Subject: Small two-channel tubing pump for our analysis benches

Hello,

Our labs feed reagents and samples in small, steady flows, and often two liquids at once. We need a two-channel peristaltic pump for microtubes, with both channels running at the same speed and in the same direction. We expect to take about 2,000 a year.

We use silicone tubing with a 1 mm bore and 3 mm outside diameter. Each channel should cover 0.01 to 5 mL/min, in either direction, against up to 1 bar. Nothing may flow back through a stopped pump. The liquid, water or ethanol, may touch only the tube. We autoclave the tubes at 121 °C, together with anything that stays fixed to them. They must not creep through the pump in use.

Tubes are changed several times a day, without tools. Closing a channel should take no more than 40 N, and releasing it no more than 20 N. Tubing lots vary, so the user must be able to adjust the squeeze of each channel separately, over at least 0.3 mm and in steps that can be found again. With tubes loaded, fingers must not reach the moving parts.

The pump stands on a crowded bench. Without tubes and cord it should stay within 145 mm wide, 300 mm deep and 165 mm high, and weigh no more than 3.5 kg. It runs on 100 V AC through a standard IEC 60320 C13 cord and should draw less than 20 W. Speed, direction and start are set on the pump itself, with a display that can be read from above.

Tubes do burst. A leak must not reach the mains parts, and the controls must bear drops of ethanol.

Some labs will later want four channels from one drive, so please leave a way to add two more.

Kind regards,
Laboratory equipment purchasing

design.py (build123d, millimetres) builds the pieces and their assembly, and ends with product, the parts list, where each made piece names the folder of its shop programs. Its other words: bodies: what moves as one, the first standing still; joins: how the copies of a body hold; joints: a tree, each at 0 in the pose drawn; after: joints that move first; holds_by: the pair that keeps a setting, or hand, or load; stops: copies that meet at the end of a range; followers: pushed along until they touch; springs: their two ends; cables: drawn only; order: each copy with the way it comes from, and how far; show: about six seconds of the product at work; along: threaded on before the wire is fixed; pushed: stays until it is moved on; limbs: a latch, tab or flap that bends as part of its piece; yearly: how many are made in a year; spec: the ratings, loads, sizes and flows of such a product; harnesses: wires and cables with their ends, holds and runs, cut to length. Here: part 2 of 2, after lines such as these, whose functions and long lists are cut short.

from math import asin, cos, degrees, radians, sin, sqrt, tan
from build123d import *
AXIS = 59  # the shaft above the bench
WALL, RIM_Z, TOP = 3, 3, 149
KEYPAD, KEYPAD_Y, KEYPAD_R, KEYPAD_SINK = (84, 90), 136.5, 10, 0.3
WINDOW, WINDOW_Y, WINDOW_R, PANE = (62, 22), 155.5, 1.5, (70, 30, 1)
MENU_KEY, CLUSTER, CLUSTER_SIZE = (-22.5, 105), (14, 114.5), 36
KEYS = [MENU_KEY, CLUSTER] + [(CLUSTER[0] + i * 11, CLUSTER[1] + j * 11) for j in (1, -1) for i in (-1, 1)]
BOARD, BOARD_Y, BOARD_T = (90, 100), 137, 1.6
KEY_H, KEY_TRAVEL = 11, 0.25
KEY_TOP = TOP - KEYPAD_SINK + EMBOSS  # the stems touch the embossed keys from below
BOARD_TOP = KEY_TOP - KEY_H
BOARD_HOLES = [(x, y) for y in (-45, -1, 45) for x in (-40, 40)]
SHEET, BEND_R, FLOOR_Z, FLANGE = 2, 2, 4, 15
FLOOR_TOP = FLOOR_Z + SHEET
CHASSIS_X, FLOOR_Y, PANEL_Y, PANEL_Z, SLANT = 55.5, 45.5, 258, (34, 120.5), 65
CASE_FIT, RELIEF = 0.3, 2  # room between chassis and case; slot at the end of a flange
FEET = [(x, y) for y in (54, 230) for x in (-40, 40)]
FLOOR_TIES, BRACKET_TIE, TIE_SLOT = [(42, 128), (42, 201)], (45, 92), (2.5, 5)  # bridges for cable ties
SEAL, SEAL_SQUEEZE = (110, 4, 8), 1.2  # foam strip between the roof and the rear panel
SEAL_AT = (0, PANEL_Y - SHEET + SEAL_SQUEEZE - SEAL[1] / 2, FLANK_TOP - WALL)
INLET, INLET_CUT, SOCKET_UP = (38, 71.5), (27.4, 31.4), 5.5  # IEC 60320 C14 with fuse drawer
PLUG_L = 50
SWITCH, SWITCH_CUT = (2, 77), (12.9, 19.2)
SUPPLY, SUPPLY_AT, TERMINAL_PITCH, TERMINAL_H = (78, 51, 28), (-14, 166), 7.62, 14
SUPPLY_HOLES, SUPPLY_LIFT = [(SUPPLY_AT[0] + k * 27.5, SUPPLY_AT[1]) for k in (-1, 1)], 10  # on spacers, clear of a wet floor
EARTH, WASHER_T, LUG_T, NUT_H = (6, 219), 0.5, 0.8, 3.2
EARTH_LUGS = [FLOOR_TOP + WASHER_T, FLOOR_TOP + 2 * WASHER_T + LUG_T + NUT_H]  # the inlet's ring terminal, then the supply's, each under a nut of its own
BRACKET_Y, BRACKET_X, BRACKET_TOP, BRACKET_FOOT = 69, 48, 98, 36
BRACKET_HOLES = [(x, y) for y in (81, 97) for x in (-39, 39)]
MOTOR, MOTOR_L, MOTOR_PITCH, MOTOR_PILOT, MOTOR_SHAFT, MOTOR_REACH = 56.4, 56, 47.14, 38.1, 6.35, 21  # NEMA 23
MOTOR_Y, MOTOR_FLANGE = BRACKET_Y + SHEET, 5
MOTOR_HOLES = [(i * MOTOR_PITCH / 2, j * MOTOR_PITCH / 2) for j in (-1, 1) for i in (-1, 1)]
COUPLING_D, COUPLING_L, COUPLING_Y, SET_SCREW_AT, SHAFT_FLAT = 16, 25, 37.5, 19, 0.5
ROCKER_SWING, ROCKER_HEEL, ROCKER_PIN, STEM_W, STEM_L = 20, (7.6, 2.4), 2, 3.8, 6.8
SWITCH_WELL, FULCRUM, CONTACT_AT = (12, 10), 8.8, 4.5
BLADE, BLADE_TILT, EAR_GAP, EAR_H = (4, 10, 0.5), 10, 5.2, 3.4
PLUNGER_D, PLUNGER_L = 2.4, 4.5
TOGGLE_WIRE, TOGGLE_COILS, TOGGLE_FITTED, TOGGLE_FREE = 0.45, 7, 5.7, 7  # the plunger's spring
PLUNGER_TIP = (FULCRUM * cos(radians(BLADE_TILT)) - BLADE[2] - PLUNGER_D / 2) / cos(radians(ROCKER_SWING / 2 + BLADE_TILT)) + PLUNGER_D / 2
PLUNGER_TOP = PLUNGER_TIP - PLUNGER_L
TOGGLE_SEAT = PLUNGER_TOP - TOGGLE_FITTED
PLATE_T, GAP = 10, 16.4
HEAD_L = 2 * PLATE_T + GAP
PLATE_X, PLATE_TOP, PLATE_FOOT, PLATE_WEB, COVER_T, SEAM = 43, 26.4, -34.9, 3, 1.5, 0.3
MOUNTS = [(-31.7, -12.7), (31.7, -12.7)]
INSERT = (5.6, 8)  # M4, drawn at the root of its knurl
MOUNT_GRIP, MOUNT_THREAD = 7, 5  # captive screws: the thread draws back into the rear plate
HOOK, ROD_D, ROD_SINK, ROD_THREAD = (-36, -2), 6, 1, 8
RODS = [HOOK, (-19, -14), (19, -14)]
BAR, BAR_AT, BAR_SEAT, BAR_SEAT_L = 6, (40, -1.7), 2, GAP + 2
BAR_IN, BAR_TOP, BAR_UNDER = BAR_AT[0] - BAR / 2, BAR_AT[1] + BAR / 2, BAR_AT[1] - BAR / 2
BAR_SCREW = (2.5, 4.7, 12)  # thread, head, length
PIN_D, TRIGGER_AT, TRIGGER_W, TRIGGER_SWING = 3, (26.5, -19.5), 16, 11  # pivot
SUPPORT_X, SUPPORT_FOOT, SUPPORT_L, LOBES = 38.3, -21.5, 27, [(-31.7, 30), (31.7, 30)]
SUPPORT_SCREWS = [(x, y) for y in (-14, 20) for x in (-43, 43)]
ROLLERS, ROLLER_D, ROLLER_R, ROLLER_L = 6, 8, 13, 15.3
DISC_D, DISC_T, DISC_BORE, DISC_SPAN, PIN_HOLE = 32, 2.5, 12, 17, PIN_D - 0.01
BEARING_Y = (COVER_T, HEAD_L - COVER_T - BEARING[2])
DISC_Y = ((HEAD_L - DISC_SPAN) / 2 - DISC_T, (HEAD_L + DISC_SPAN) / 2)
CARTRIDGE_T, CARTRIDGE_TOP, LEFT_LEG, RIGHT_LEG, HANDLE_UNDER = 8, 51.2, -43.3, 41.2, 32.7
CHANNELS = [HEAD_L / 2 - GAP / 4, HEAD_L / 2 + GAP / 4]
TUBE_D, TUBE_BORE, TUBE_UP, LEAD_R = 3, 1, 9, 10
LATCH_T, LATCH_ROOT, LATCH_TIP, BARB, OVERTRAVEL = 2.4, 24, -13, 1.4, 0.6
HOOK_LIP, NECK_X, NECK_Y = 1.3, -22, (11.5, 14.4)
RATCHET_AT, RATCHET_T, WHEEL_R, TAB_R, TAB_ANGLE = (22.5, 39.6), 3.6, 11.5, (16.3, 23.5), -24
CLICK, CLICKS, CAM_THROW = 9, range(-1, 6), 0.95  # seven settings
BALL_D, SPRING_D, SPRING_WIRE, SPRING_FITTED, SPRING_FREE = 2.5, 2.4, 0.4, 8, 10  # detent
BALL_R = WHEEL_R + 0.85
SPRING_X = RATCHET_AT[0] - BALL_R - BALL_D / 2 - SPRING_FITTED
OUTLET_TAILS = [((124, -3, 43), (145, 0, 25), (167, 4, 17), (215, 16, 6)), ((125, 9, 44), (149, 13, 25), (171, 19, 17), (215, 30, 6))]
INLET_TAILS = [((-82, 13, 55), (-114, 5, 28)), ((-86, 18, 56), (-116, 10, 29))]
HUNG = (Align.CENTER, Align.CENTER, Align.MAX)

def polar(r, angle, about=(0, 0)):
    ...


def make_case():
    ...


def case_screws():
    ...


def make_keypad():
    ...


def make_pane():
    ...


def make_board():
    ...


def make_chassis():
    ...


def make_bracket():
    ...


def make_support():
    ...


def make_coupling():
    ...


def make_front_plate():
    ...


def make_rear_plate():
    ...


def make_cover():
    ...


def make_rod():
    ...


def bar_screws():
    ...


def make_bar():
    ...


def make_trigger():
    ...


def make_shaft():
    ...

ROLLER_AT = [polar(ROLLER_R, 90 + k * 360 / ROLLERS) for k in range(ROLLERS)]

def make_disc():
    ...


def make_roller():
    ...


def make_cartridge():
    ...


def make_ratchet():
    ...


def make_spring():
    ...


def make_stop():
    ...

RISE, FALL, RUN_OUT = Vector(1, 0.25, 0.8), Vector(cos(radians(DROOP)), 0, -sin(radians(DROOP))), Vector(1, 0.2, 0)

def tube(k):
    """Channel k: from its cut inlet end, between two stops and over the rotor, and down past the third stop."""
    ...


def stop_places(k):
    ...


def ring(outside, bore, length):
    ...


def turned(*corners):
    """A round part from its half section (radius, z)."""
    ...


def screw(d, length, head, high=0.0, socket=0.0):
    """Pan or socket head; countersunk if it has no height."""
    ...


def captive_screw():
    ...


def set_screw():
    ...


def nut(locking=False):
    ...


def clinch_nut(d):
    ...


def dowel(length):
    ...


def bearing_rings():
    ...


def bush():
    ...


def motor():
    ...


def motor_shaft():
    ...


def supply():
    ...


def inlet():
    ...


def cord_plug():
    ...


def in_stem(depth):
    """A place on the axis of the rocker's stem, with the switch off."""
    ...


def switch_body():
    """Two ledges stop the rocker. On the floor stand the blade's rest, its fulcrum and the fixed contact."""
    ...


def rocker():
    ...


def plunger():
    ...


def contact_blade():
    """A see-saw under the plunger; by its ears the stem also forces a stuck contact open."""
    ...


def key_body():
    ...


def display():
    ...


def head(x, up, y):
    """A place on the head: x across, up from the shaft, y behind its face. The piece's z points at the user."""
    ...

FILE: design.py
def behind(x, up, y):
    """The same, with z pointing away."""
    return Pos(x, y, AXIS + up) * Rot(-90, 0, 0)


def spot(x, up, y):
    return [x, y, AXIS + up]


MIDDLE = HEAD_L / 2
OVER = Rot(0, 180, 0)
ON_PANEL = lambda at: behind(at[0], at[1] - AXIS, PANEL_Y)

if __name__ == "__main__":
    inner_ring, outer_ring = bearing_rings()
    rod, disc, roller, cartridge, ratchet, spring, stop = make_rod(), make_disc(), make_roller(), make_cartridge(), make_ratchet(), make_spring(), make_stop()
    ball = Sphere(BALL_D / 2)
    pan_m3, pan_m4 = screw(3, 8, 5.6, 2.4), screw(4, 6, 8, 3.1)
    assembly = Compound(children=[
        Location() * make_chassis(),  # Chassis-1
        *[Pos(x, y, FLOOR_Z) * turned((0, -FLOOR_Z), (6.7, -FLOOR_Z), (8, 0), (0, 0)) for x, y in FEET],  # Foot
        Pos(*EARTH, FLOOR_Z) * ring(4, 0, 16),  # Earth stud-1
        *[Pos(*EARTH, z) * ring(8, 4.3, WASHER_T) for z in (FLOOR_TOP, *[lug + LUG_T for lug in EARTH_LUGS])],  # Toothed washer
        *[Pos(*EARTH, lug + LUG_T + WASHER_T) * nut() for lug in EARTH_LUGS],  # Earth nut
        Location() * make_bracket(),  # Bracket-1
        *[place * Pos(0, 0, -WALL - CASE_FIT - SHEET - 0.09) * OVER * clinch_nut(4) for place in case_screws()],  # Clinch nut M4
        *[Pos(x, y, FLOOR_TOP + SHEET) * clinch_nut(4) for x, y in BRACKET_HOLES],  # Clinch nut M4
        *[behind(*at, MOTOR_Y) * clinch_nut(3) for at in SUPPORT_SCREWS],  # Clinch nut M3
        *[Pos(x, y, FLOOR_Z) * OVER * pan_m4 for x, y in BRACKET_HOLES],  # Bracket screw
        head(0, 0, MOTOR_Y) * motor(),  # Motor-1
        head(0, 0, MOTOR_Y) * motor_shaft(),  # Motor shaft-1
        *[head(*at, BRACKET_Y) * screw(4, 14, 7, 4, 3) for at in MOTOR_HOLES],  # Motor screw
        *[behind(*at, MOTOR_Y + MOTOR_FLANGE) * nut(locking=True) for at in MOTOR_HOLES],  # Motor nut
        head(0, 0, COUPLING_Y) * make_coupling(),  # Coupling-1
        Pos(0, COUPLING_Y + SET_SCREW_AT, AXIS + MOTOR_SHAFT / 2 - SHAFT_FLAT + 5) * set_screw(),  # Set screw-1
        head(0, 0, BRACKET_Y) * make_support(),  # Head support-1
        *[head(*at, HEAD_L + INSERT[1]) * ring(INSERT[0], 4, INSERT[1]) for at in MOUNTS + LOBES],  # Insert
        *[head(*at, BRACKET_Y - WALL) * pan_m3 for at in SUPPORT_SCREWS],  # Support screw
        *[Pos(x, y, FLOOR_TOP) * ring(8, 3.2, SUPPLY_LIFT) for x, y in SUPPLY_HOLES],  # Supply spacer
        Pos(*SUPPLY_AT, FLOOR_TOP + SUPPLY_LIFT) * supply(),  # Power supply-1
        *[Pos(x, y, FLOOR_Z) * OVER * screw(3, 16, 5.6, 2.4) for x, y in SUPPLY_HOLES],  # Supply screw
        ON_PANEL(INLET) * inlet(),  # Mains inlet-1
        ON_PANEL(INLET) * cord_plug(),  # Cord plug-1
        ON_PANEL(SWITCH) * switch_body(),  # Mains switch-1
        ON_PANEL(SWITCH) * rocker(),  # Switch rocker-1
        ON_PANEL(SWITCH) * in_stem(PLUNGER_TOP) * ring(PLUNGER_D, PLUNGER_D - 2 * TOGGLE_WIRE, TOGGLE_FITTED),  # Switch spring-1
        ON_PANEL(SWITCH) * in_stem(PLUNGER_TIP) * plunger(),  # Switch plunger-1
        ON_PANEL(SWITCH) * Pos(0, 0, -FULCRUM) * Rot(BLADE_TILT, 0, 0) * contact_blade(),  # Contact blade-1
        Location() * make_case(),  # Case-1
        Pos(SEAL_AT) * Box(*SEAL, align=HUNG),  # Roof seal-1
        *[place * Pos(0, 0, -0.1) * screw(4, 8, 8.4) for place in case_screws()],  # Case screw
        Pos(0, WINDOW_Y, TOP - KEYPAD_SINK - PANE[2]) * make_pane(),  # Display window-1
        Pos(0, 0, TOP - KEYPAD_SINK) * make_keypad(),  # Keypad film-1
        Pos(0, BOARD_Y, BOARD_TOP) * OVER * make_board(),  # Control board-1
        *[Pos(x, BOARD_Y + y, BOARD_TOP - BOARD_T) * OVER * screw(2.9, 8, 5.5, 2.4) for x, y in BOARD_HOLES],  # Board screw
        Pos(0, WINDOW_Y, BOARD_TOP) * display(),  # Display-1
        *[Pos(x, y, BOARD_TOP) * key_body() for x, y in KEYS],  # Key switch
        *[Pos(x, y, BOARD_TOP + 1.5) * ring(3.5, 0, KEY_H - 1.5) for x, y in KEYS],  # Key stem
        head(0, 0, PLATE_T) * make_front_plate(),  # Front plate-1
        head(0, 0, PLATE_T + GAP) * make_rear_plate(),  # Rear plate-1
        head(0, 0, COVER_T) * make_cover(),  # Plate cover-1
        *[head(*at, INSERT[1]) * ring(INSERT[0], 4, INSERT[1]) for at in MOUNTS],  # Insert
        *[head(*at, MIDDLE) * rod for at in RODS],  # Rod
        *[head(*at, PLATE_T - PLATE_WEB) * pan_m3 for at in RODS],  # Rod screw
        *[behind(*at, PLATE_T + GAP + PLATE_WEB) * pan_m3 for at in RODS],  # Rod screw
        *[head(*at, HEAD_L - MOUNT_GRIP) * captive_screw() for at in MOUNTS],  # Mounting screw
        Pos(spot(*BAR_AT, 0)) * make_bar(),  # Latch bar-1
        *[Pos(spot(*BAR_AT, 0)) * place * screw(BAR_SCREW[0], BAR_SCREW[2], BAR_SCREW[1]) for place in bar_screws()],  # Bar screw
        head(0, 0, MIDDLE) * make_trigger(),  # Trigger-1
        behind(*TRIGGER_AT, MIDDLE - 14) * dowel(28),  # Trigger pin-1
        Pos(0, 0, AXIS) * Rot(-90, 0, 0) * make_shaft(),  # Rotor shaft-1
        *[behind(0, 0, y) * inner_ring for y in BEARING_Y],  # Bearing inner ring
        *[behind(0, 0, y) * outer_ring for y in BEARING_Y],  # Bearing outer ring
        *[place * disc for place in (behind(0, 0, DISC_Y[0] + DISC_T), head(0, 0, DISC_Y[1]))],  # Rotor disc
        *[behind(*at, DISC_Y[0]) * dowel(DISC_SPAN + 2 * DISC_T) for at in ROLLER_AT],  # Roller pin
        *[head(*at, MIDDLE) * roller for at in ROLLER_AT],  # Roller
        *[place * bush() for at in ROLLER_AT for place in (head(*at, MIDDLE - ROLLER_L / 2), behind(*at, MIDDLE + ROLLER_L / 2))],  # Roller bush
        *[head(0, 0, y) * cartridge for y in CHANNELS],  # Cartridge
        *[head(*RATCHET_AT, y) * ratchet for y in CHANNELS],  # Ratchet
        *[behind(*RATCHET_AT, y - CARTRIDGE_T / 2) * dowel(CARTRIDGE_T) for y in CHANNELS],  # Ratchet pin
        *[head(RATCHET_AT[0] - BALL_R, RATCHET_AT[1], y) * ball for y in CHANNELS],  # Detent ball
        *[Pos(spot(SPRING_X, RATCHET_AT[1], y)) * Rot(0, 90, 0) * spring for y in CHANNELS],  # Detent spring
        Location() * tube(0),  # Front tube-1
        Location() * tube(1),  # Rear tube-1
        *[place * stop for k in (0, 1) for place in stop_places(k)],  # Tube stop
    ])


def copies(name, *numbers):
    return [f"{name}-{n}" for n in numbers]


def made(folder, material, finish, **more):
    return {"folder": folder, "material": material, "finish": finish, **more}


def unit(name, material, finish, grams, **more):
    return {"bought": name, "material": material, "finish": finish, "grams": grams, **more}


def thread(d, pitch, start, end, male=False):
    return {"male": male, "d": d, "pitch": pitch, "from": list(start), "to": list(end)}


def put(names, way, travel, **more):
    return {"put": [names] if isinstance(names, str) else names, "from": way, "travel": travel, **more}


def first(name):
    return {"put": [name]}


def act(name, joint, grip, at, by, *curve):
    return {"act": name, "joint": joint, "from": curve[0][0], "to": curve[-1][0], "grip": grip, "at": at, "hold": "Case-1", "by": by, "curve": list(curve), "source": "worked"}


UP, DOWN, FRONT, BACK, LEFT, RIGHT = [0, 0, 1], [0, 0, -1], [0, -1, 0], [0, 1, 0], [-1, 0, 0], [1, 0, 0]
SIX, TWO = range(1, 7), (1, 2)
TUBES = {1: "Front tube-1", 2: "Rear tube-1"}
STOPS = {k: copies("Tube stop", 3 * k - 2, 3 * k - 1, 3 * k) for k in TWO}
WHITE, IVORY, STEEL = "#f1efec plastic", "#e2dedb plastic", "stainless steel"
MOTOR_NAME = "stepper motor NEMA 23, 57 x 56, 1.8 deg, 1 A 0.9 N m, 6 W"
SWITCH_NAME = f"rocker switch 250 V 6 A, snap-in, 5 N; its spring: wire {TOGGLE_WIRE}, free length {TOGGLE_FREE}, {TOGGLE_COILS} active coils, 7.8 N/mm"
KEY_NAME = "tactile switch 6x6x11 SMD, 1.6 N"
TUBING = unit("silicone tubing 1 x 3", "silicone", "#dcd9de plastic", 2.5, flexible=True, tube=TUBE_D)
PRESSED, SWING = -round(degrees(OVERTRAVEL / (RIGHT_LEG - HOOK[0])), 2), 20
HANDLE = spot(15, CARTRIDGE_TOP, CHANNELS[0])
PINCHES = [[TUBES[1], name] for name in copies("Roller", 1, 2, 6)]  # at the track's crest and at its two lead-ins


def terminal(k):
    return [SUPPLY_AT[0] + SUPPLY[0] / 2 - 5, SUPPLY_AT[1] + k * TERMINAL_PITCH, FLOOR_TOP + SUPPLY_LIFT + TERMINAL_H]


def stem_spot(depth):
    return (ON_PANEL(SWITCH) * in_stem(depth)).position


def cartridge_steps(k):
    return [{"group": f"tube {k}", "steps": [first(TUBES[k]), *[{"put": [name], "along": TUBES[k]} for name in STOPS[k]]]},
            {"group": f"cartridge {k}", "steps": [
                first(f"Cartridge-{k}"), put(f"Detent spring-{k}", RIGHT, 45), put(f"Detent ball-{k}", RIGHT, 35), put(f"Ratchet-{k}", [1, 0, 0.5], 40),
                put(f"Ratchet pin-{k}", FRONT, 12), put(f"@tube {k}", DOWN, 35)]},
            {"put": [f"@cartridge {k}"], "turn": {"at": spot(*HOOK, 0), "axis": FRONT, "angle": SWING}, "path": [[1.7, 0, -0.8], [5.6, 0, 2], [0, 0, 70]]}]


product = {
    "name": "Two-channel peristaltic microtube pump",
    "yearly": 2000,
    "pieces": {
        "Case": made("case", "ABS V0", WHITE),
        "Keypad film": made("keypad_film", "PET", "#0a7396 plastic", flexible=True),
        "Display window": made("display_window", "PET", "clear"),
        "Control board": made("control_board", "FR4", "green"),
        "Chassis": made("chassis", "steel DC01", "light grey paint"),
        "Bracket": made("bracket", "steel DC01", "zinc steel"),
        "Head support": made("head_support", "ABS", IVORY),
        "Coupling": made("coupling", "brass C360", "brass"),
        "Front plate": made("front_plate", "ABS", IVORY),
        "Rear plate": made("rear_plate", "ABS", IVORY),
        "Plate cover": made("plate_cover", "ABS", IVORY),
        "Rod": made("rod", "stainless steel 303", STEEL),
        "Latch bar": made("latch_bar", "stainless steel 304", STEEL),
        "Trigger": made("trigger", "aluminium 6063-T6", "aluminium"),
        "Rotor shaft": made("rotor_shaft", "stainless steel 303", STEEL),
        "Rotor disc": made("rotor_disc", "stainless steel 303", STEEL),
        "Roller": made("roller", "stainless steel 304", STEEL),
        "Cartridge": made("cartridge", "acetal (POM)", "#f6f5f8 plastic"),
        "Ratchet": made("ratchet", "acetal (POM)", "#f6f5f8 plastic"),
        "Detent spring": made("detent_spring", "stainless steel 304", STEEL),
        "Tube stop": made("tube_stop", "silicone", "#d2481e plastic"),
        "Front tube": TUBING,
        "Rear tube": TUBING,
        "Motor": unit(MOTOR_NAME, "steel", "black paint", 700),
        "Motor shaft": unit(MOTOR_NAME, "steel", "steel", 17),
        "Power supply": unit("enclosed power supply 100-240 V to 24 V 25 W", "aluminium", "aluminium", 200,
                             threads=[thread(3, 0.5, (x - SUPPLY_AT[0], 0, 0), (x - SUPPLY_AT[0], 0, 6)) for x, _ in SUPPLY_HOLES]),
        "Mains inlet": unit("IEC 60320 C14 inlet with 1 A fuse, snap-in", "PA6", "black plastic", 18),
        "Cord plug": unit("mains cord with C13 plug, 125 V 7 A", "PVC", "black plastic", 35),
        "Mains switch": unit(SWITCH_NAME, "PA6", "black plastic", 4),  # sold whole, with the next four in it
        "Switch rocker": unit(SWITCH_NAME, "PA6", "black plastic", 1),
        "Switch spring": unit(SWITCH_NAME, "spring steel", "steel", 0.07),
        "Switch plunger": unit(SWITCH_NAME, "PA6", "black plastic", 0.02),
        "Contact blade": unit(SWITCH_NAME, "brass", "silver", 0.2),
        "Display": unit("segment LCD module with blue LED backlight, 5 V 0.1 W", "glass", "#232a55 plastic", 15),
        "Key switch": unit(KEY_NAME, "PA6", "black plastic", 0.3),
        "Key stem": unit(KEY_NAME, "PA6", "black plastic", 0.1),
        "Bearing inner ring": {"bought": "BEARING 6800"},
        "Bearing outer ring": {"bought": "BEARING 6800"},
        "Roller bush": unit("flanged polymer plain bush 3x4.5x5", "acetal (POM)", "dark grey plastic", 0.1),
        "Roller pin": {"bought": "ISO2338 3x22", "finish": STEEL},
        "Trigger pin": {"bought": "ISO2338 3x28", "finish": STEEL},
        "Ratchet pin": unit("grooved pin ISO 8745 3x8", STEEL, STEEL, 0.4),
        "Detent ball": unit("stainless steel ball 2.5", STEEL, STEEL, 0.06),
        "Insert": unit("knurled brass heat-set insert M4 x 8, for a 5.6 hole", "brass", "brass", 1, threads=[thread(4, 0.7, (0, 0, 0), (0, 0, INSERT[1]))]),
        "Foot": {"bought": "FOOT 16x4"},
        "Earth stud": {"bought": "STUD M4x16"},
        "Toothed washer": unit("toothed lock washer DIN 6798 A 4.3", "steel", "zinc steel", 0.2),
        "Earth nut": {"bought": "ISO4032 M4"},
        "Set screw": unit("set screw ISO 4026 M4x5 with locking patch", "steel", "blackened steel", 0.3, threads=[thread(4, 0.7, (0, 0, 0), (0, 0, -5), True)]),
        "Bracket screw": {"bought": "ISO7045 M4x6"},
        "Clinch nut M4": {"bought": "CLINCH M4"},
        "Clinch nut M3": {"bought": "CLINCH M3"},
        "Motor screw": {"bought": "ISO4762 M4x14"},
        "Motor nut": {"bought": "ISO10511 M4"},
        # its 2.5 key reaches it through the front plate's insert
        "Mounting screw": unit("captive low-head socket screw M4x12 with waisted shank", STEEL, STEEL, 1.4, threads=[thread(4, 0.7, (0, 0, -MOUNT_GRIP), (0, 0, -MOUNT_GRIP - MOUNT_THREAD), True)]),
        "Support screw": {"bought": "ISO7045 M3x8"},
        "Rod screw": unit("pan head screw ISO 7045 M3x8 with locking patch", STEEL, STEEL, 0.8, threads=[thread(3, 0.5, (0, 0, 0), (0, 0, -8), True)]),
        "Supply screw": {"bought": "ISO7045 M3x16"},
        "Supply spacer": unit("round spacer 3.2 x 8 x 10", "aluminium", "aluminium", 1.1),
        "Roof seal": unit("self-adhesive closed-cell EPDM foam strip 8 x 4", "foam", "black rubber", 0.5),
        "Board screw": {"bought": "TAPPING 2.9x8"},
        "Case screw": unit("countersunk cross-recess screw ISO 7046 M4x8", STEEL, STEEL, 1, threads=[thread(4, 0.7, (0, 0, -2.3), (0, 0, -8), True)]),
        "Bar screw": unit("countersunk screw for plastics 2.5x12", STEEL, STEEL, 0.4, threads=[thread(2.5, -1.1, (0, 0, -1.1), (0, 0, -12), True)]),
    },
    "bodies": {
        "frame": ["Chassis-1"],
        "drive": ["Motor shaft-1", "Coupling-1", "Set screw-1"],
        "rotor": ["Rotor shaft-1", *copies("Rotor disc", *TWO), *copies("Bearing inner ring", *TWO), *copies("Roller pin", *SIX)],
        **{f"roller {k}": [f"Roller-{k}", *copies("Roller bush", 2 * k - 1, 2 * k)] for k in SIX},
        "trigger": ["Trigger-1"],
        **{f"cartridge {k}": [f"Cartridge-{k}", f"Ratchet pin-{k}", f"Detent spring-{k}", TUBES[k], *STOPS[k]] for k in TWO},
        **{f"ratchet {k}": [f"Ratchet-{k}"] for k in TWO},
        **{f"ball {k}": [f"Detent ball-{k}"] for k in TWO},
        **{f"key {k}": [f"Key stem-{k}"] for k in SIX},
        "rocker": ["Switch rocker-1", "Switch spring-1"],
        "plunger": ["Switch plunger-1"],
        "contact": ["Contact blade-1"],
    },
    "joins": [
        *[[name, "Chassis-1", "glue"] for name in copies("Foot", 1, 2, 3, 4)],
        *[[f"Clinch nut M4-{k}", "Chassis-1" if k < 7 else "Bracket-1", "press"] for k in range(1, 11)],
        *[[name, "Bracket-1", "press"] for name in copies("Clinch nut M3", 1, 2, 3, 4)],
        ["Earth stud-1", "Chassis-1", "press"], ["Mains inlet-1", "Chassis-1", "snap"], ["Mains switch-1", "Chassis-1", "snap"],
        ["Cord plug-1", "Mains inlet-1", "press"],  # only plugged in, and held by its contact springs
        ["Display window-1", "Case-1", "glue"], ["Keypad film-1", "Case-1", "glue"], ["Roof seal-1", "Case-1", "glue"], ["Plate cover-1", "Front plate-1", "glue"],
        *[[name, "Control board-1", "solder"] for name in ["Display-1", *copies("Key switch", *SIX)]],
        *[[f"Insert-{k}", "Head support-1" if k < 5 else "Front plate-1", "press"] for k in SIX],  # melted into their tapered holes
        ["Bearing outer ring-1", "Front plate-1", "press"], ["Bearing outer ring-2", "Rear plate-1", "press"],
        *[[f"{name}-{k}", "Rotor shaft-1", "press"] for name in ("Rotor disc", "Bearing inner ring") for k in TWO],
        *[[f"Roller pin-{k}", f"Rotor disc-{n}", "press"] for k in SIX for n in TWO],
        *[[f"Roller bush-{2 * k - n}", f"Roller-{k}", "press"] for k in SIX for n in (0, 1)],
        *[[f"Ratchet pin-{k}", f"Cartridge-{k}", "press"] for k in TWO],
        *[[name, TUBES[k], "glue"] for k in TWO for name in STOPS[k]],
        *[[name, f"Cartridge-{k}", "snap"] for k in TWO for name in STOPS[k][:2]],
    ],
    "joints": [
        {"name": "motor", "type": "hinge", "on": "frame", "moves": "drive", "at": spot(0, 0, MOTOR_Y), "axis": BACK},
        {"name": "rotor", "type": "hinge", "on": "frame", "moves": "rotor", "at": spot(0, 0, MIDDLE), "axis": BACK},
        *[{"name": f"roller {k}", "type": "hinge", "on": "rotor", "moves": f"roller {k}", "at": spot(*ROLLER_AT[k - 1], MIDDLE), "axis": BACK} for k in SIX],
        {"name": "trigger", "type": "hinge", "on": "frame", "moves": "trigger", "at": spot(*TRIGGER_AT, MIDDLE), "axis": FRONT, "range": [0, TRIGGER_SWING], "holds_by": "hand"},
        # a cartridge snaps shut without the trigger, and once swung up it unhooks and comes off
        *[{"name": f"cartridge {k}", "type": "hinge", "on": "frame", "moves": f"cartridge {k}", "at": spot(*HOOK, CHANNELS[k - 1]), "axis": FRONT, "range": [PRESSED, SWING],
           "after": {"trigger": TRIGGER_SWING}, "holds_by": [f"Cartridge-{k}", "Latch bar-1"]} for k in TWO],
        *[{"name": f"ratchet {k}", "type": "hinge", "on": f"cartridge {k}", "moves": f"ratchet {k}", "at": spot(*RATCHET_AT, CHANNELS[k - 1]), "axis": FRONT,
           "range": [CLICKS[0] * CLICK, CLICKS[-1] * CLICK], "holds_by": [f"Detent ball-{k}", f"Ratchet-{k}"]} for k in TWO],
        *[{"name": f"ball {k}", "type": "slide", "on": f"cartridge {k}", "moves": f"ball {k}", "at": spot(RATCHET_AT[0] - BALL_R, RATCHET_AT[1], CHANNELS[k - 1]), "axis": LEFT,
           "range": [0, 0.6]} for k in TWO],
        *[{"name": f"key {k}", "type": "slide", "on": "frame", "moves": f"key {k}", "at": [*KEYS[k - 1], TOP], "axis": DOWN, "range": [0, KEY_TRAVEL], "holds_by": "hand"} for k in SIX],
        {"name": "mains", "type": "hinge", "on": "frame", "moves": "rocker", "at": [SWITCH[0], PANEL_Y, SWITCH[1]], "axis": RIGHT, "range": [0, ROCKER_SWING], "holds_by": ["Switch plunger-1", "Contact blade-1"]},
        {"name": "plunger", "type": "slide", "on": "rocker", "moves": "plunger", "at": list(stem_spot(PLUNGER_TOP)), "axis": list(stem_spot(0) - stem_spot(1)), "range": [0, 0.5]},
        {"name": "contact", "type": "hinge", "on": "frame", "moves": "contact", "at": [SWITCH[0], PANEL_Y - FULCRUM, SWITCH[1]], "axis": LEFT, "range": [0, 2 * BLADE_TILT]},
    ],
    "limbs": [
        *[{"name": f"latch {k}", "of": f"Cartridge-{k}", "box": [[33, LATCH_TIP - 1, -5], [38.55, LATCH_ROOT - 1, 5]], "at": spot(BAR_IN - LATCH_T / 2, LATCH_ROOT - 1, CHANNELS[k - 1]), "axis": BACK, "range": [0, 5.5]} for k in TWO],
        *[{"name": f"track {k}", "of": f"Cartridge-{k}", "box": [[-30, 10, -5], [29.7, 32, 5]], "at": spot(-30, sum(NECK_Y) / 2, CHANNELS[k - 1]), "axis": BACK, "range": [-0.2, 0.9]} for k in TWO],
    ],
    "followers": [
        {"joint": "rotor", "between": ["Rotor shaft-1", "Coupling-1"], "pushed": True},
        *[{"joint": f"latch {k}", "between": [f"latch {k}", "Trigger-1", "Latch bar-1"], "toward": -1} for k in TWO],
        *[{"joint": f"track {k}", "between": [f"track {k}", f"Ratchet-{k}"], "toward": -1} for k in TWO],
        *[{"joint": f"ball {k}", "between": [f"Detent ball-{k}", f"Ratchet-{k}"], "toward": -1} for k in TWO],
        {"joint": "contact", "between": ["Contact blade-1", "Switch rocker-1"], "pushed": True},
        {"joint": "plunger", "between": ["Switch plunger-1", "Contact blade-1"], "toward": -1},
    ],
    "springs": [
        *[{"copy": f"Detent spring-{k}", "from": [f"cartridge {k}", spot(SPRING_X, RATCHET_AT[1], CHANNELS[k - 1])],
           "to": [f"ball {k}", spot(SPRING_X + SPRING_FITTED, RATCHET_AT[1], CHANNELS[k - 1])]} for k in TWO],
        {"copy": "Switch spring-1", "from": ["rocker", list(stem_spot(TOGGLE_SEAT))], "to": ["plunger", list(stem_spot(PLUNGER_TOP))]},
    ],
    "stops": [
        {"joint": "trigger", "at": 0, "between": ["Trigger-1", "Rod-3"]}, {"joint": "trigger", "at": TRIGGER_SWING, "between": ["Trigger-1", "Latch bar-1"]},
        *[{"joint": f"cartridge {k}", "at": PRESSED, "between": [f"Cartridge-{k}", "Latch bar-1"]} for k in TWO],
        *[{"joint": f"ratchet {k}", "at": n * CLICK, "between": [f"Ratchet-{k}", f"Cartridge-{k}"]} for k in TWO for n in (CLICKS[0], CLICKS[-1])],
        *[{"joint": "mains", "at": at, "between": ["Switch rocker-1", "Mains switch-1"]} for at in (0, ROCKER_SWING)],
        *[{"joint": "contact", "at": at, "between": ["Contact blade-1", "Mains switch-1"]} for at in (0, 2 * BLADE_TILT)],
    ],
    "harnesses": [
        {"name": "Mains", "after": "Toothed washer-1",
         "ends": {"inlet": {"on": "Mains inlet-1", "by": "spade 4.8", "at": [INLET[0], PANEL_Y - 20, INLET[1] + 4], "out": FRONT,
                            "pins": {pin: [INLET[0] + x, PANEL_Y - 20, INLET[1] + z] for pin, x, z in (("L", -7, 0), ("N", 7, 0), ("PE", 0, 9))}},
                  "switch": {"on": "Mains switch-1", "by": "spade 4.8", "at": [SWITCH[0], PANEL_Y - 11, SWITCH[1]], "out": FRONT, "row": UP, "pitch": 7},
                  "earth": {"on": "Earth stud-1", "by": "ring M4", "at": [*EARTH, EARTH_LUGS[0]], "out": [1, 0.5, 0], "row": UP},
                  "bond": {"on": "Earth stud-1", "by": "ring M4", "at": [*EARTH, EARTH_LUGS[1]], "out": RIGHT, "row": UP, "after": "Earth nut-1"},
                  "supply": {"on": "Power supply-1", "by": "ring M3", "at": terminal(1), "out": RIGHT, "row": UP, "pins": {"L": terminal(2), "N": terminal(1), "PE": terminal(0)}}},
         "holds": {"y": {"at": [36, 209, 50], "along": DOWN}, "tie": {"tie": "Chassis-1", "at": [*FLOOR_TIES[1], FLOOR_TOP + 3.3], "along": FRONT}},
         "runs": [{"via": ["inlet", 38, "y", 50, "tie", 46, "supply"], "cover": "sleeve"}, {"via": ["switch", 58, "y"], "cover": "sleeve"}, ["earth", 60, "tie"], ["bond", 48, "tie"]],
         "wires": [["L", "inlet.L", "switch.1", "0.75 mm2 brown", 0.3], ["L switched", "switch.2", "supply.L", "0.75 mm2 brown", 0.3], ["N", "inlet.N", "supply.N", "0.75 mm2 blue", 0.3],
                   ["PE", "inlet.PE", "earth.1", "0.75 mm2 green-yellow"], ["PE", "bond.1", "supply.PE", "0.75 mm2 green-yellow"]]},
        # tied away from the mains side; its loop lets the case lie beside the chassis while the board is plugged
        {"name": "Low voltage", "after": "Earth nut-2",
         "ends": {"supply": {"on": "Power supply-1", "by": "ring M3", "at": terminal(-1.5), "out": RIGHT, "row": UP, "pins": {"-V": terminal(-1), "+V": terminal(-2)}},
                  "motor": {"on": "Motor-1", "by": "lead", "at": [0, MOTOR_Y + MOTOR_L, AXIS + 20], "out": BACK, "row": RIGHT, "pitch": 2},
                  "power": {"board": "Control board-1", "ref": "J1"}, "phases": {"board": "Control board-1", "ref": "J2"}},
         "holds": {"floor": {"tie": "Chassis-1", "at": [*FLOOR_TIES[0], FLOOR_TOP + 2], "along": FRONT},
                   "bracket": {"tie": "Bracket-1", "at": [BRACKET_TIE[0], MOTOR_Y + 3, BRACKET_TIE[1]], "along": UP}, "y": {"at": [0, 160, 100], "along": BACK}},
         "runs": [{"via": ["supply", 45, "floor", 115, "bracket"], "cover": "sleeve"}, {"via": ["motor", 130, [25, 140, 75], [40, 100, 65], "bracket"], "cover": "sleeve"},
                  {"via": ["bracket", 200, [20, 85, 115], [-35, 100, 108], [-25, 135, 100], "y"], "cover": "sleeve"}, ["y", 50, "power"], ["y", 42, "phases"]],
         "wires": [["VIN", "supply.+V", "power.1", "AWG22 red", 0.6], ["GND", "supply.-V", "power.2", "AWG22 black", 0.6],
                   *[[net, f"motor.{k}", f"phases.{k}", f"AWG24 {colour}", 0.7] for k, (net, colour) in enumerate((("B2", "blue"), ("B1", "red"), ("A1", "black"), ("A2", "green")), 1)]]},
        {"name": "Cord",
         "ends": {"plug": {"on": "Mains inlet-1", "drawn": "Cord plug-1", "by": "C13", "at": [INLET[0], PANEL_Y + PLUG_L, INLET[1] + SOCKET_UP], "out": BACK},
                  "wall": {"by": "open", "at": [95, 467, 3.5], "out": [-0.4, -1, 0]}},  # goes on to a wall plug
         "runs": [["plug", 195, [46, 339, 68], [60, 382, 39], "wall"]],
         "cables": [{"kind": "3x0.75 black mains cable", "d": 6.5, "from": "plug", "to": "wall",
                     "cores": [["L", "1", "1", "brown", 0.3], ["N", "2", "2", "blue", 0.3], ["PE", "3", "3", "green-yellow", 0]]}]},
    ],
    "order": [
        first("Chassis-1"), put(["Earth stud-1", *copies("Foot", 1, 2, 3, 4)], DOWN, 20),
        put(copies("Clinch nut M4", 1, 2, 3), LEFT, 8), put(copies("Clinch nut M4", 4, 5, 6), RIGHT, 8),
        {"group": "drive", "steps": [
            first("Bracket-1"), put(copies("Clinch nut M4", 7, 8, 9, 10), UP, 8), put(copies("Clinch nut M3", 1, 2, 3, 4), BACK, 8), put(["Motor-1", "Motor shaft-1"], BACK, 70),
            put(copies("Motor screw", 1, 2, 3, 4), FRONT, 20), put(copies("Motor nut", 1, 2, 3, 4), BACK, 60), put("Coupling-1", FRONT, 20), put("Set screw-1", UP, 10),
            {"group": "support", "steps": [first("Head support-1"), put(copies("Insert", 1, 2, 3, 4), FRONT, 12)]},
            put("@support", FRONT, 40), put(copies("Support screw", 1, 2, 3, 4), FRONT, 45)]},
        put("@drive", UP, 120), put(copies("Bracket screw", 1, 2, 3, 4), DOWN, 12),
        put(copies("Supply spacer", *TWO), UP, 20), put("Power supply-1", UP, 120), put(copies("Supply screw", *TWO), DOWN, 20),
        put("Mains inlet-1", BACK, 30), put(["Mains switch-1", "Switch rocker-1", "Switch spring-1", "Switch plunger-1", "Contact blade-1"], BACK, 20),
        *[put(name, UP, 20) for name in ("Toothed washer-1", "Toothed washer-2", "Earth nut-1", "Toothed washer-3", "Earth nut-2")],
        {"group": "console", "steps": [
            first("Case-1"), put("Roof seal-1", BACK, 15),
            {"group": "board", "steps": [first("Control board-1"), put("Display-1", UP, 15), *[put([f"Key switch-{k}", f"Key stem-{k}"], UP, 15) for k in SIX]]},
            put("@board", DOWN, 150), put(copies("Board screw", *SIX), DOWN, 150), put("Display window-1", UP, 10), put("Keypad film-1", UP, 10)]},
        {"put": ["@console"], "path": [[0, -15, 0], [0, 0, 120]]}, put(copies("Case screw", 1, 2, 3), RIGHT, 15), put(copies("Case screw", 4, 5, 6), LEFT, 15),
        {"group": "head", "steps": [
            first("Rear plate-1"), put(copies("Mounting screw", *TWO), FRONT, 20), put(["Bearing outer ring-2", "Bearing inner ring-2"], FRONT, 15),
            {"group": "rotor", "steps": [
                first("Rotor shaft-1"), put("Rotor disc-2", BACK, 25), put(copies("Roller pin", *SIX), FRONT, 30),
                *[step for k in SIX for step in (
                    {"group": f"roller {k}", "steps": [first(f"Roller-{k}"), put(f"Roller bush-{2 * k - 1}", FRONT, 8), put(f"Roller bush-{2 * k}", BACK, 8)]},
                    put(f"@roller {k}", FRONT, 30))],
                put("Rotor disc-1", FRONT, 12)]},
            put("@rotor", FRONT, 30), put([*copies("Rod", 1, 2, 3), "Trigger pin-1"], FRONT, 35), put(copies("Rod screw", 4, 5, 6), BACK, 20), put("Trigger-1", FRONT, 30),
            {"group": "front", "steps": [first("Front plate-1"), put(copies("Insert", 5, 6), FRONT, 12), put(["Bearing outer ring-1", "Bearing inner ring-1"], BACK, 15)]},
            put("@front", FRONT, 15), put(copies("Rod screw", 1, 2, 3), FRONT, 20), put("Plate cover-1", FRONT, 8), put("Latch bar-1", RIGHT, 12), put(copies("Bar screw", *TWO), RIGHT, 16)]},
        put("@head", FRONT, 20),
        *cartridge_steps(2), *cartridge_steps(1),
        put("Cord plug-1", BACK, 25),
    ],
    "show": [
        {"move": {"trigger": TRIGGER_SWING}, "seconds": 0.4}, {"move": {"cartridge 1": SWING, "cartridge 2": SWING}, "seconds": 0.8},
        {"move": {"cartridge 1": 0, "cartridge 2": 0}, "seconds": 0.8}, {"move": {"trigger": 0}, "seconds": 0.3},
        {"move": {"ratchet 1": 2 * CLICK, "ratchet 2": 2 * CLICK}, "seconds": 0.6}, {"move": {"mains": ROCKER_SWING}, "seconds": 0.2}, {"light": True, "seconds": 0.3},
        {"move": {"motor": 1080, **{f"roller {k}": -1080 * (2 * ROLLER_R / ROLLER_D + 1) for k in SIX}}, "seconds": 3, "steady": True},
    ],
    "spec": {
        "size": [None, None, TOP], "grams": 3100, "volts": 100, "watts": 15, "rpm": 100, "bar": 1,
        "wetted": list(TUBES.values()), "meets": ["water", "ethanol"], "range_c": [0, 40],
        "mates": [["Mains inlet-1", "IEC 60320 C14"], ["Bracket-1", "NEMA 23"]],
        "flows": [{"of": "water", "bar": 1, "in": list(Vector(INLET_TAILS[k][-1]) + RISE), "out": list(Vector(OUTLET_TAILS[k][-1]) - RUN_OUT), "bore": TUBE_BORE} for k in (0, 1)],
        "loads": [{"joint": "rotor", "newton_metres": 0.15}, {"joint": "trigger", "newtons": 20}, {"on": "Cartridge-1", "newtons": 40, "way": DOWN, "at": HANDLE}],
        "acts": [
            act("pull trigger", "trigger", "Trigger-1", spot(43, -26, MIDDLE), [["Trigger-1", "Cartridge-1"], ["Trigger-1", "Cartridge-2"], ["Cartridge-1", "Latch bar-1"]],
                (0, 0), (1, 0.3), (2, 7), (8, 11), (9, 5), (TRIGGER_SWING, 6)),
            act("swing cartridge up", "cartridge 1", "Cartridge-1", spot(5, HANDLE_UNDER, CHANNELS[0] - 2), [["Cartridge-1", "Rod-1"], ["Cartridge-1", "Latch bar-1"], *PINCHES],
                (0, -11.5), (1, -3), (3, 1.5), (8, 0.3), (SWING, 0.2)),
            act("latch cartridge", "cartridge 1", "Cartridge-1", HANDLE, [["Cartridge-1", "Latch bar-1"], *PINCHES],
                (SWING, 0), (10, 0.5), (4, 0.8), (2.8, 2), (1, 3), (0.5, 5), (0, 9.5), (PRESSED, 16)),
            act("click ratchet", "ratchet 1", "Ratchet-1", spot(*polar(TAB_R[1] - 1, -18, RATCHET_AT), CHANNELS[0]), ["Detent spring-1", ["Detent ball-1", "Ratchet-1"], ["Ratchet-1", "Cartridge-1"]],
                *[(n * CLICK + turn, force) for n in range(CLICKS[-1]) for turn, force in ((0, 0.8), (2, 4.5), (7, 0.5))], (CLICKS[-1] * CLICK, 0.8)),
            act("switch on", "mains", "Switch rocker-1", [SWITCH[0], PANEL_Y + 4.8, SWITCH[1] + 5], ["Switch spring-1", ["Switch plunger-1", "Contact blade-1"]],
                (0, 5), (7.5, 4), (10, 1), (12.5, -1.5), (ROCKER_SWING, -3)),
            act("key press", "key 2", "Key stem-2", [*CLUSTER, KEY_TOP], ["dome of the bought switch", "keypad film"], (0, 0), (0.15, 3), (0.2, 2.8), (KEY_TRAVEL, 4)),  # through the film
        ],
    },
}
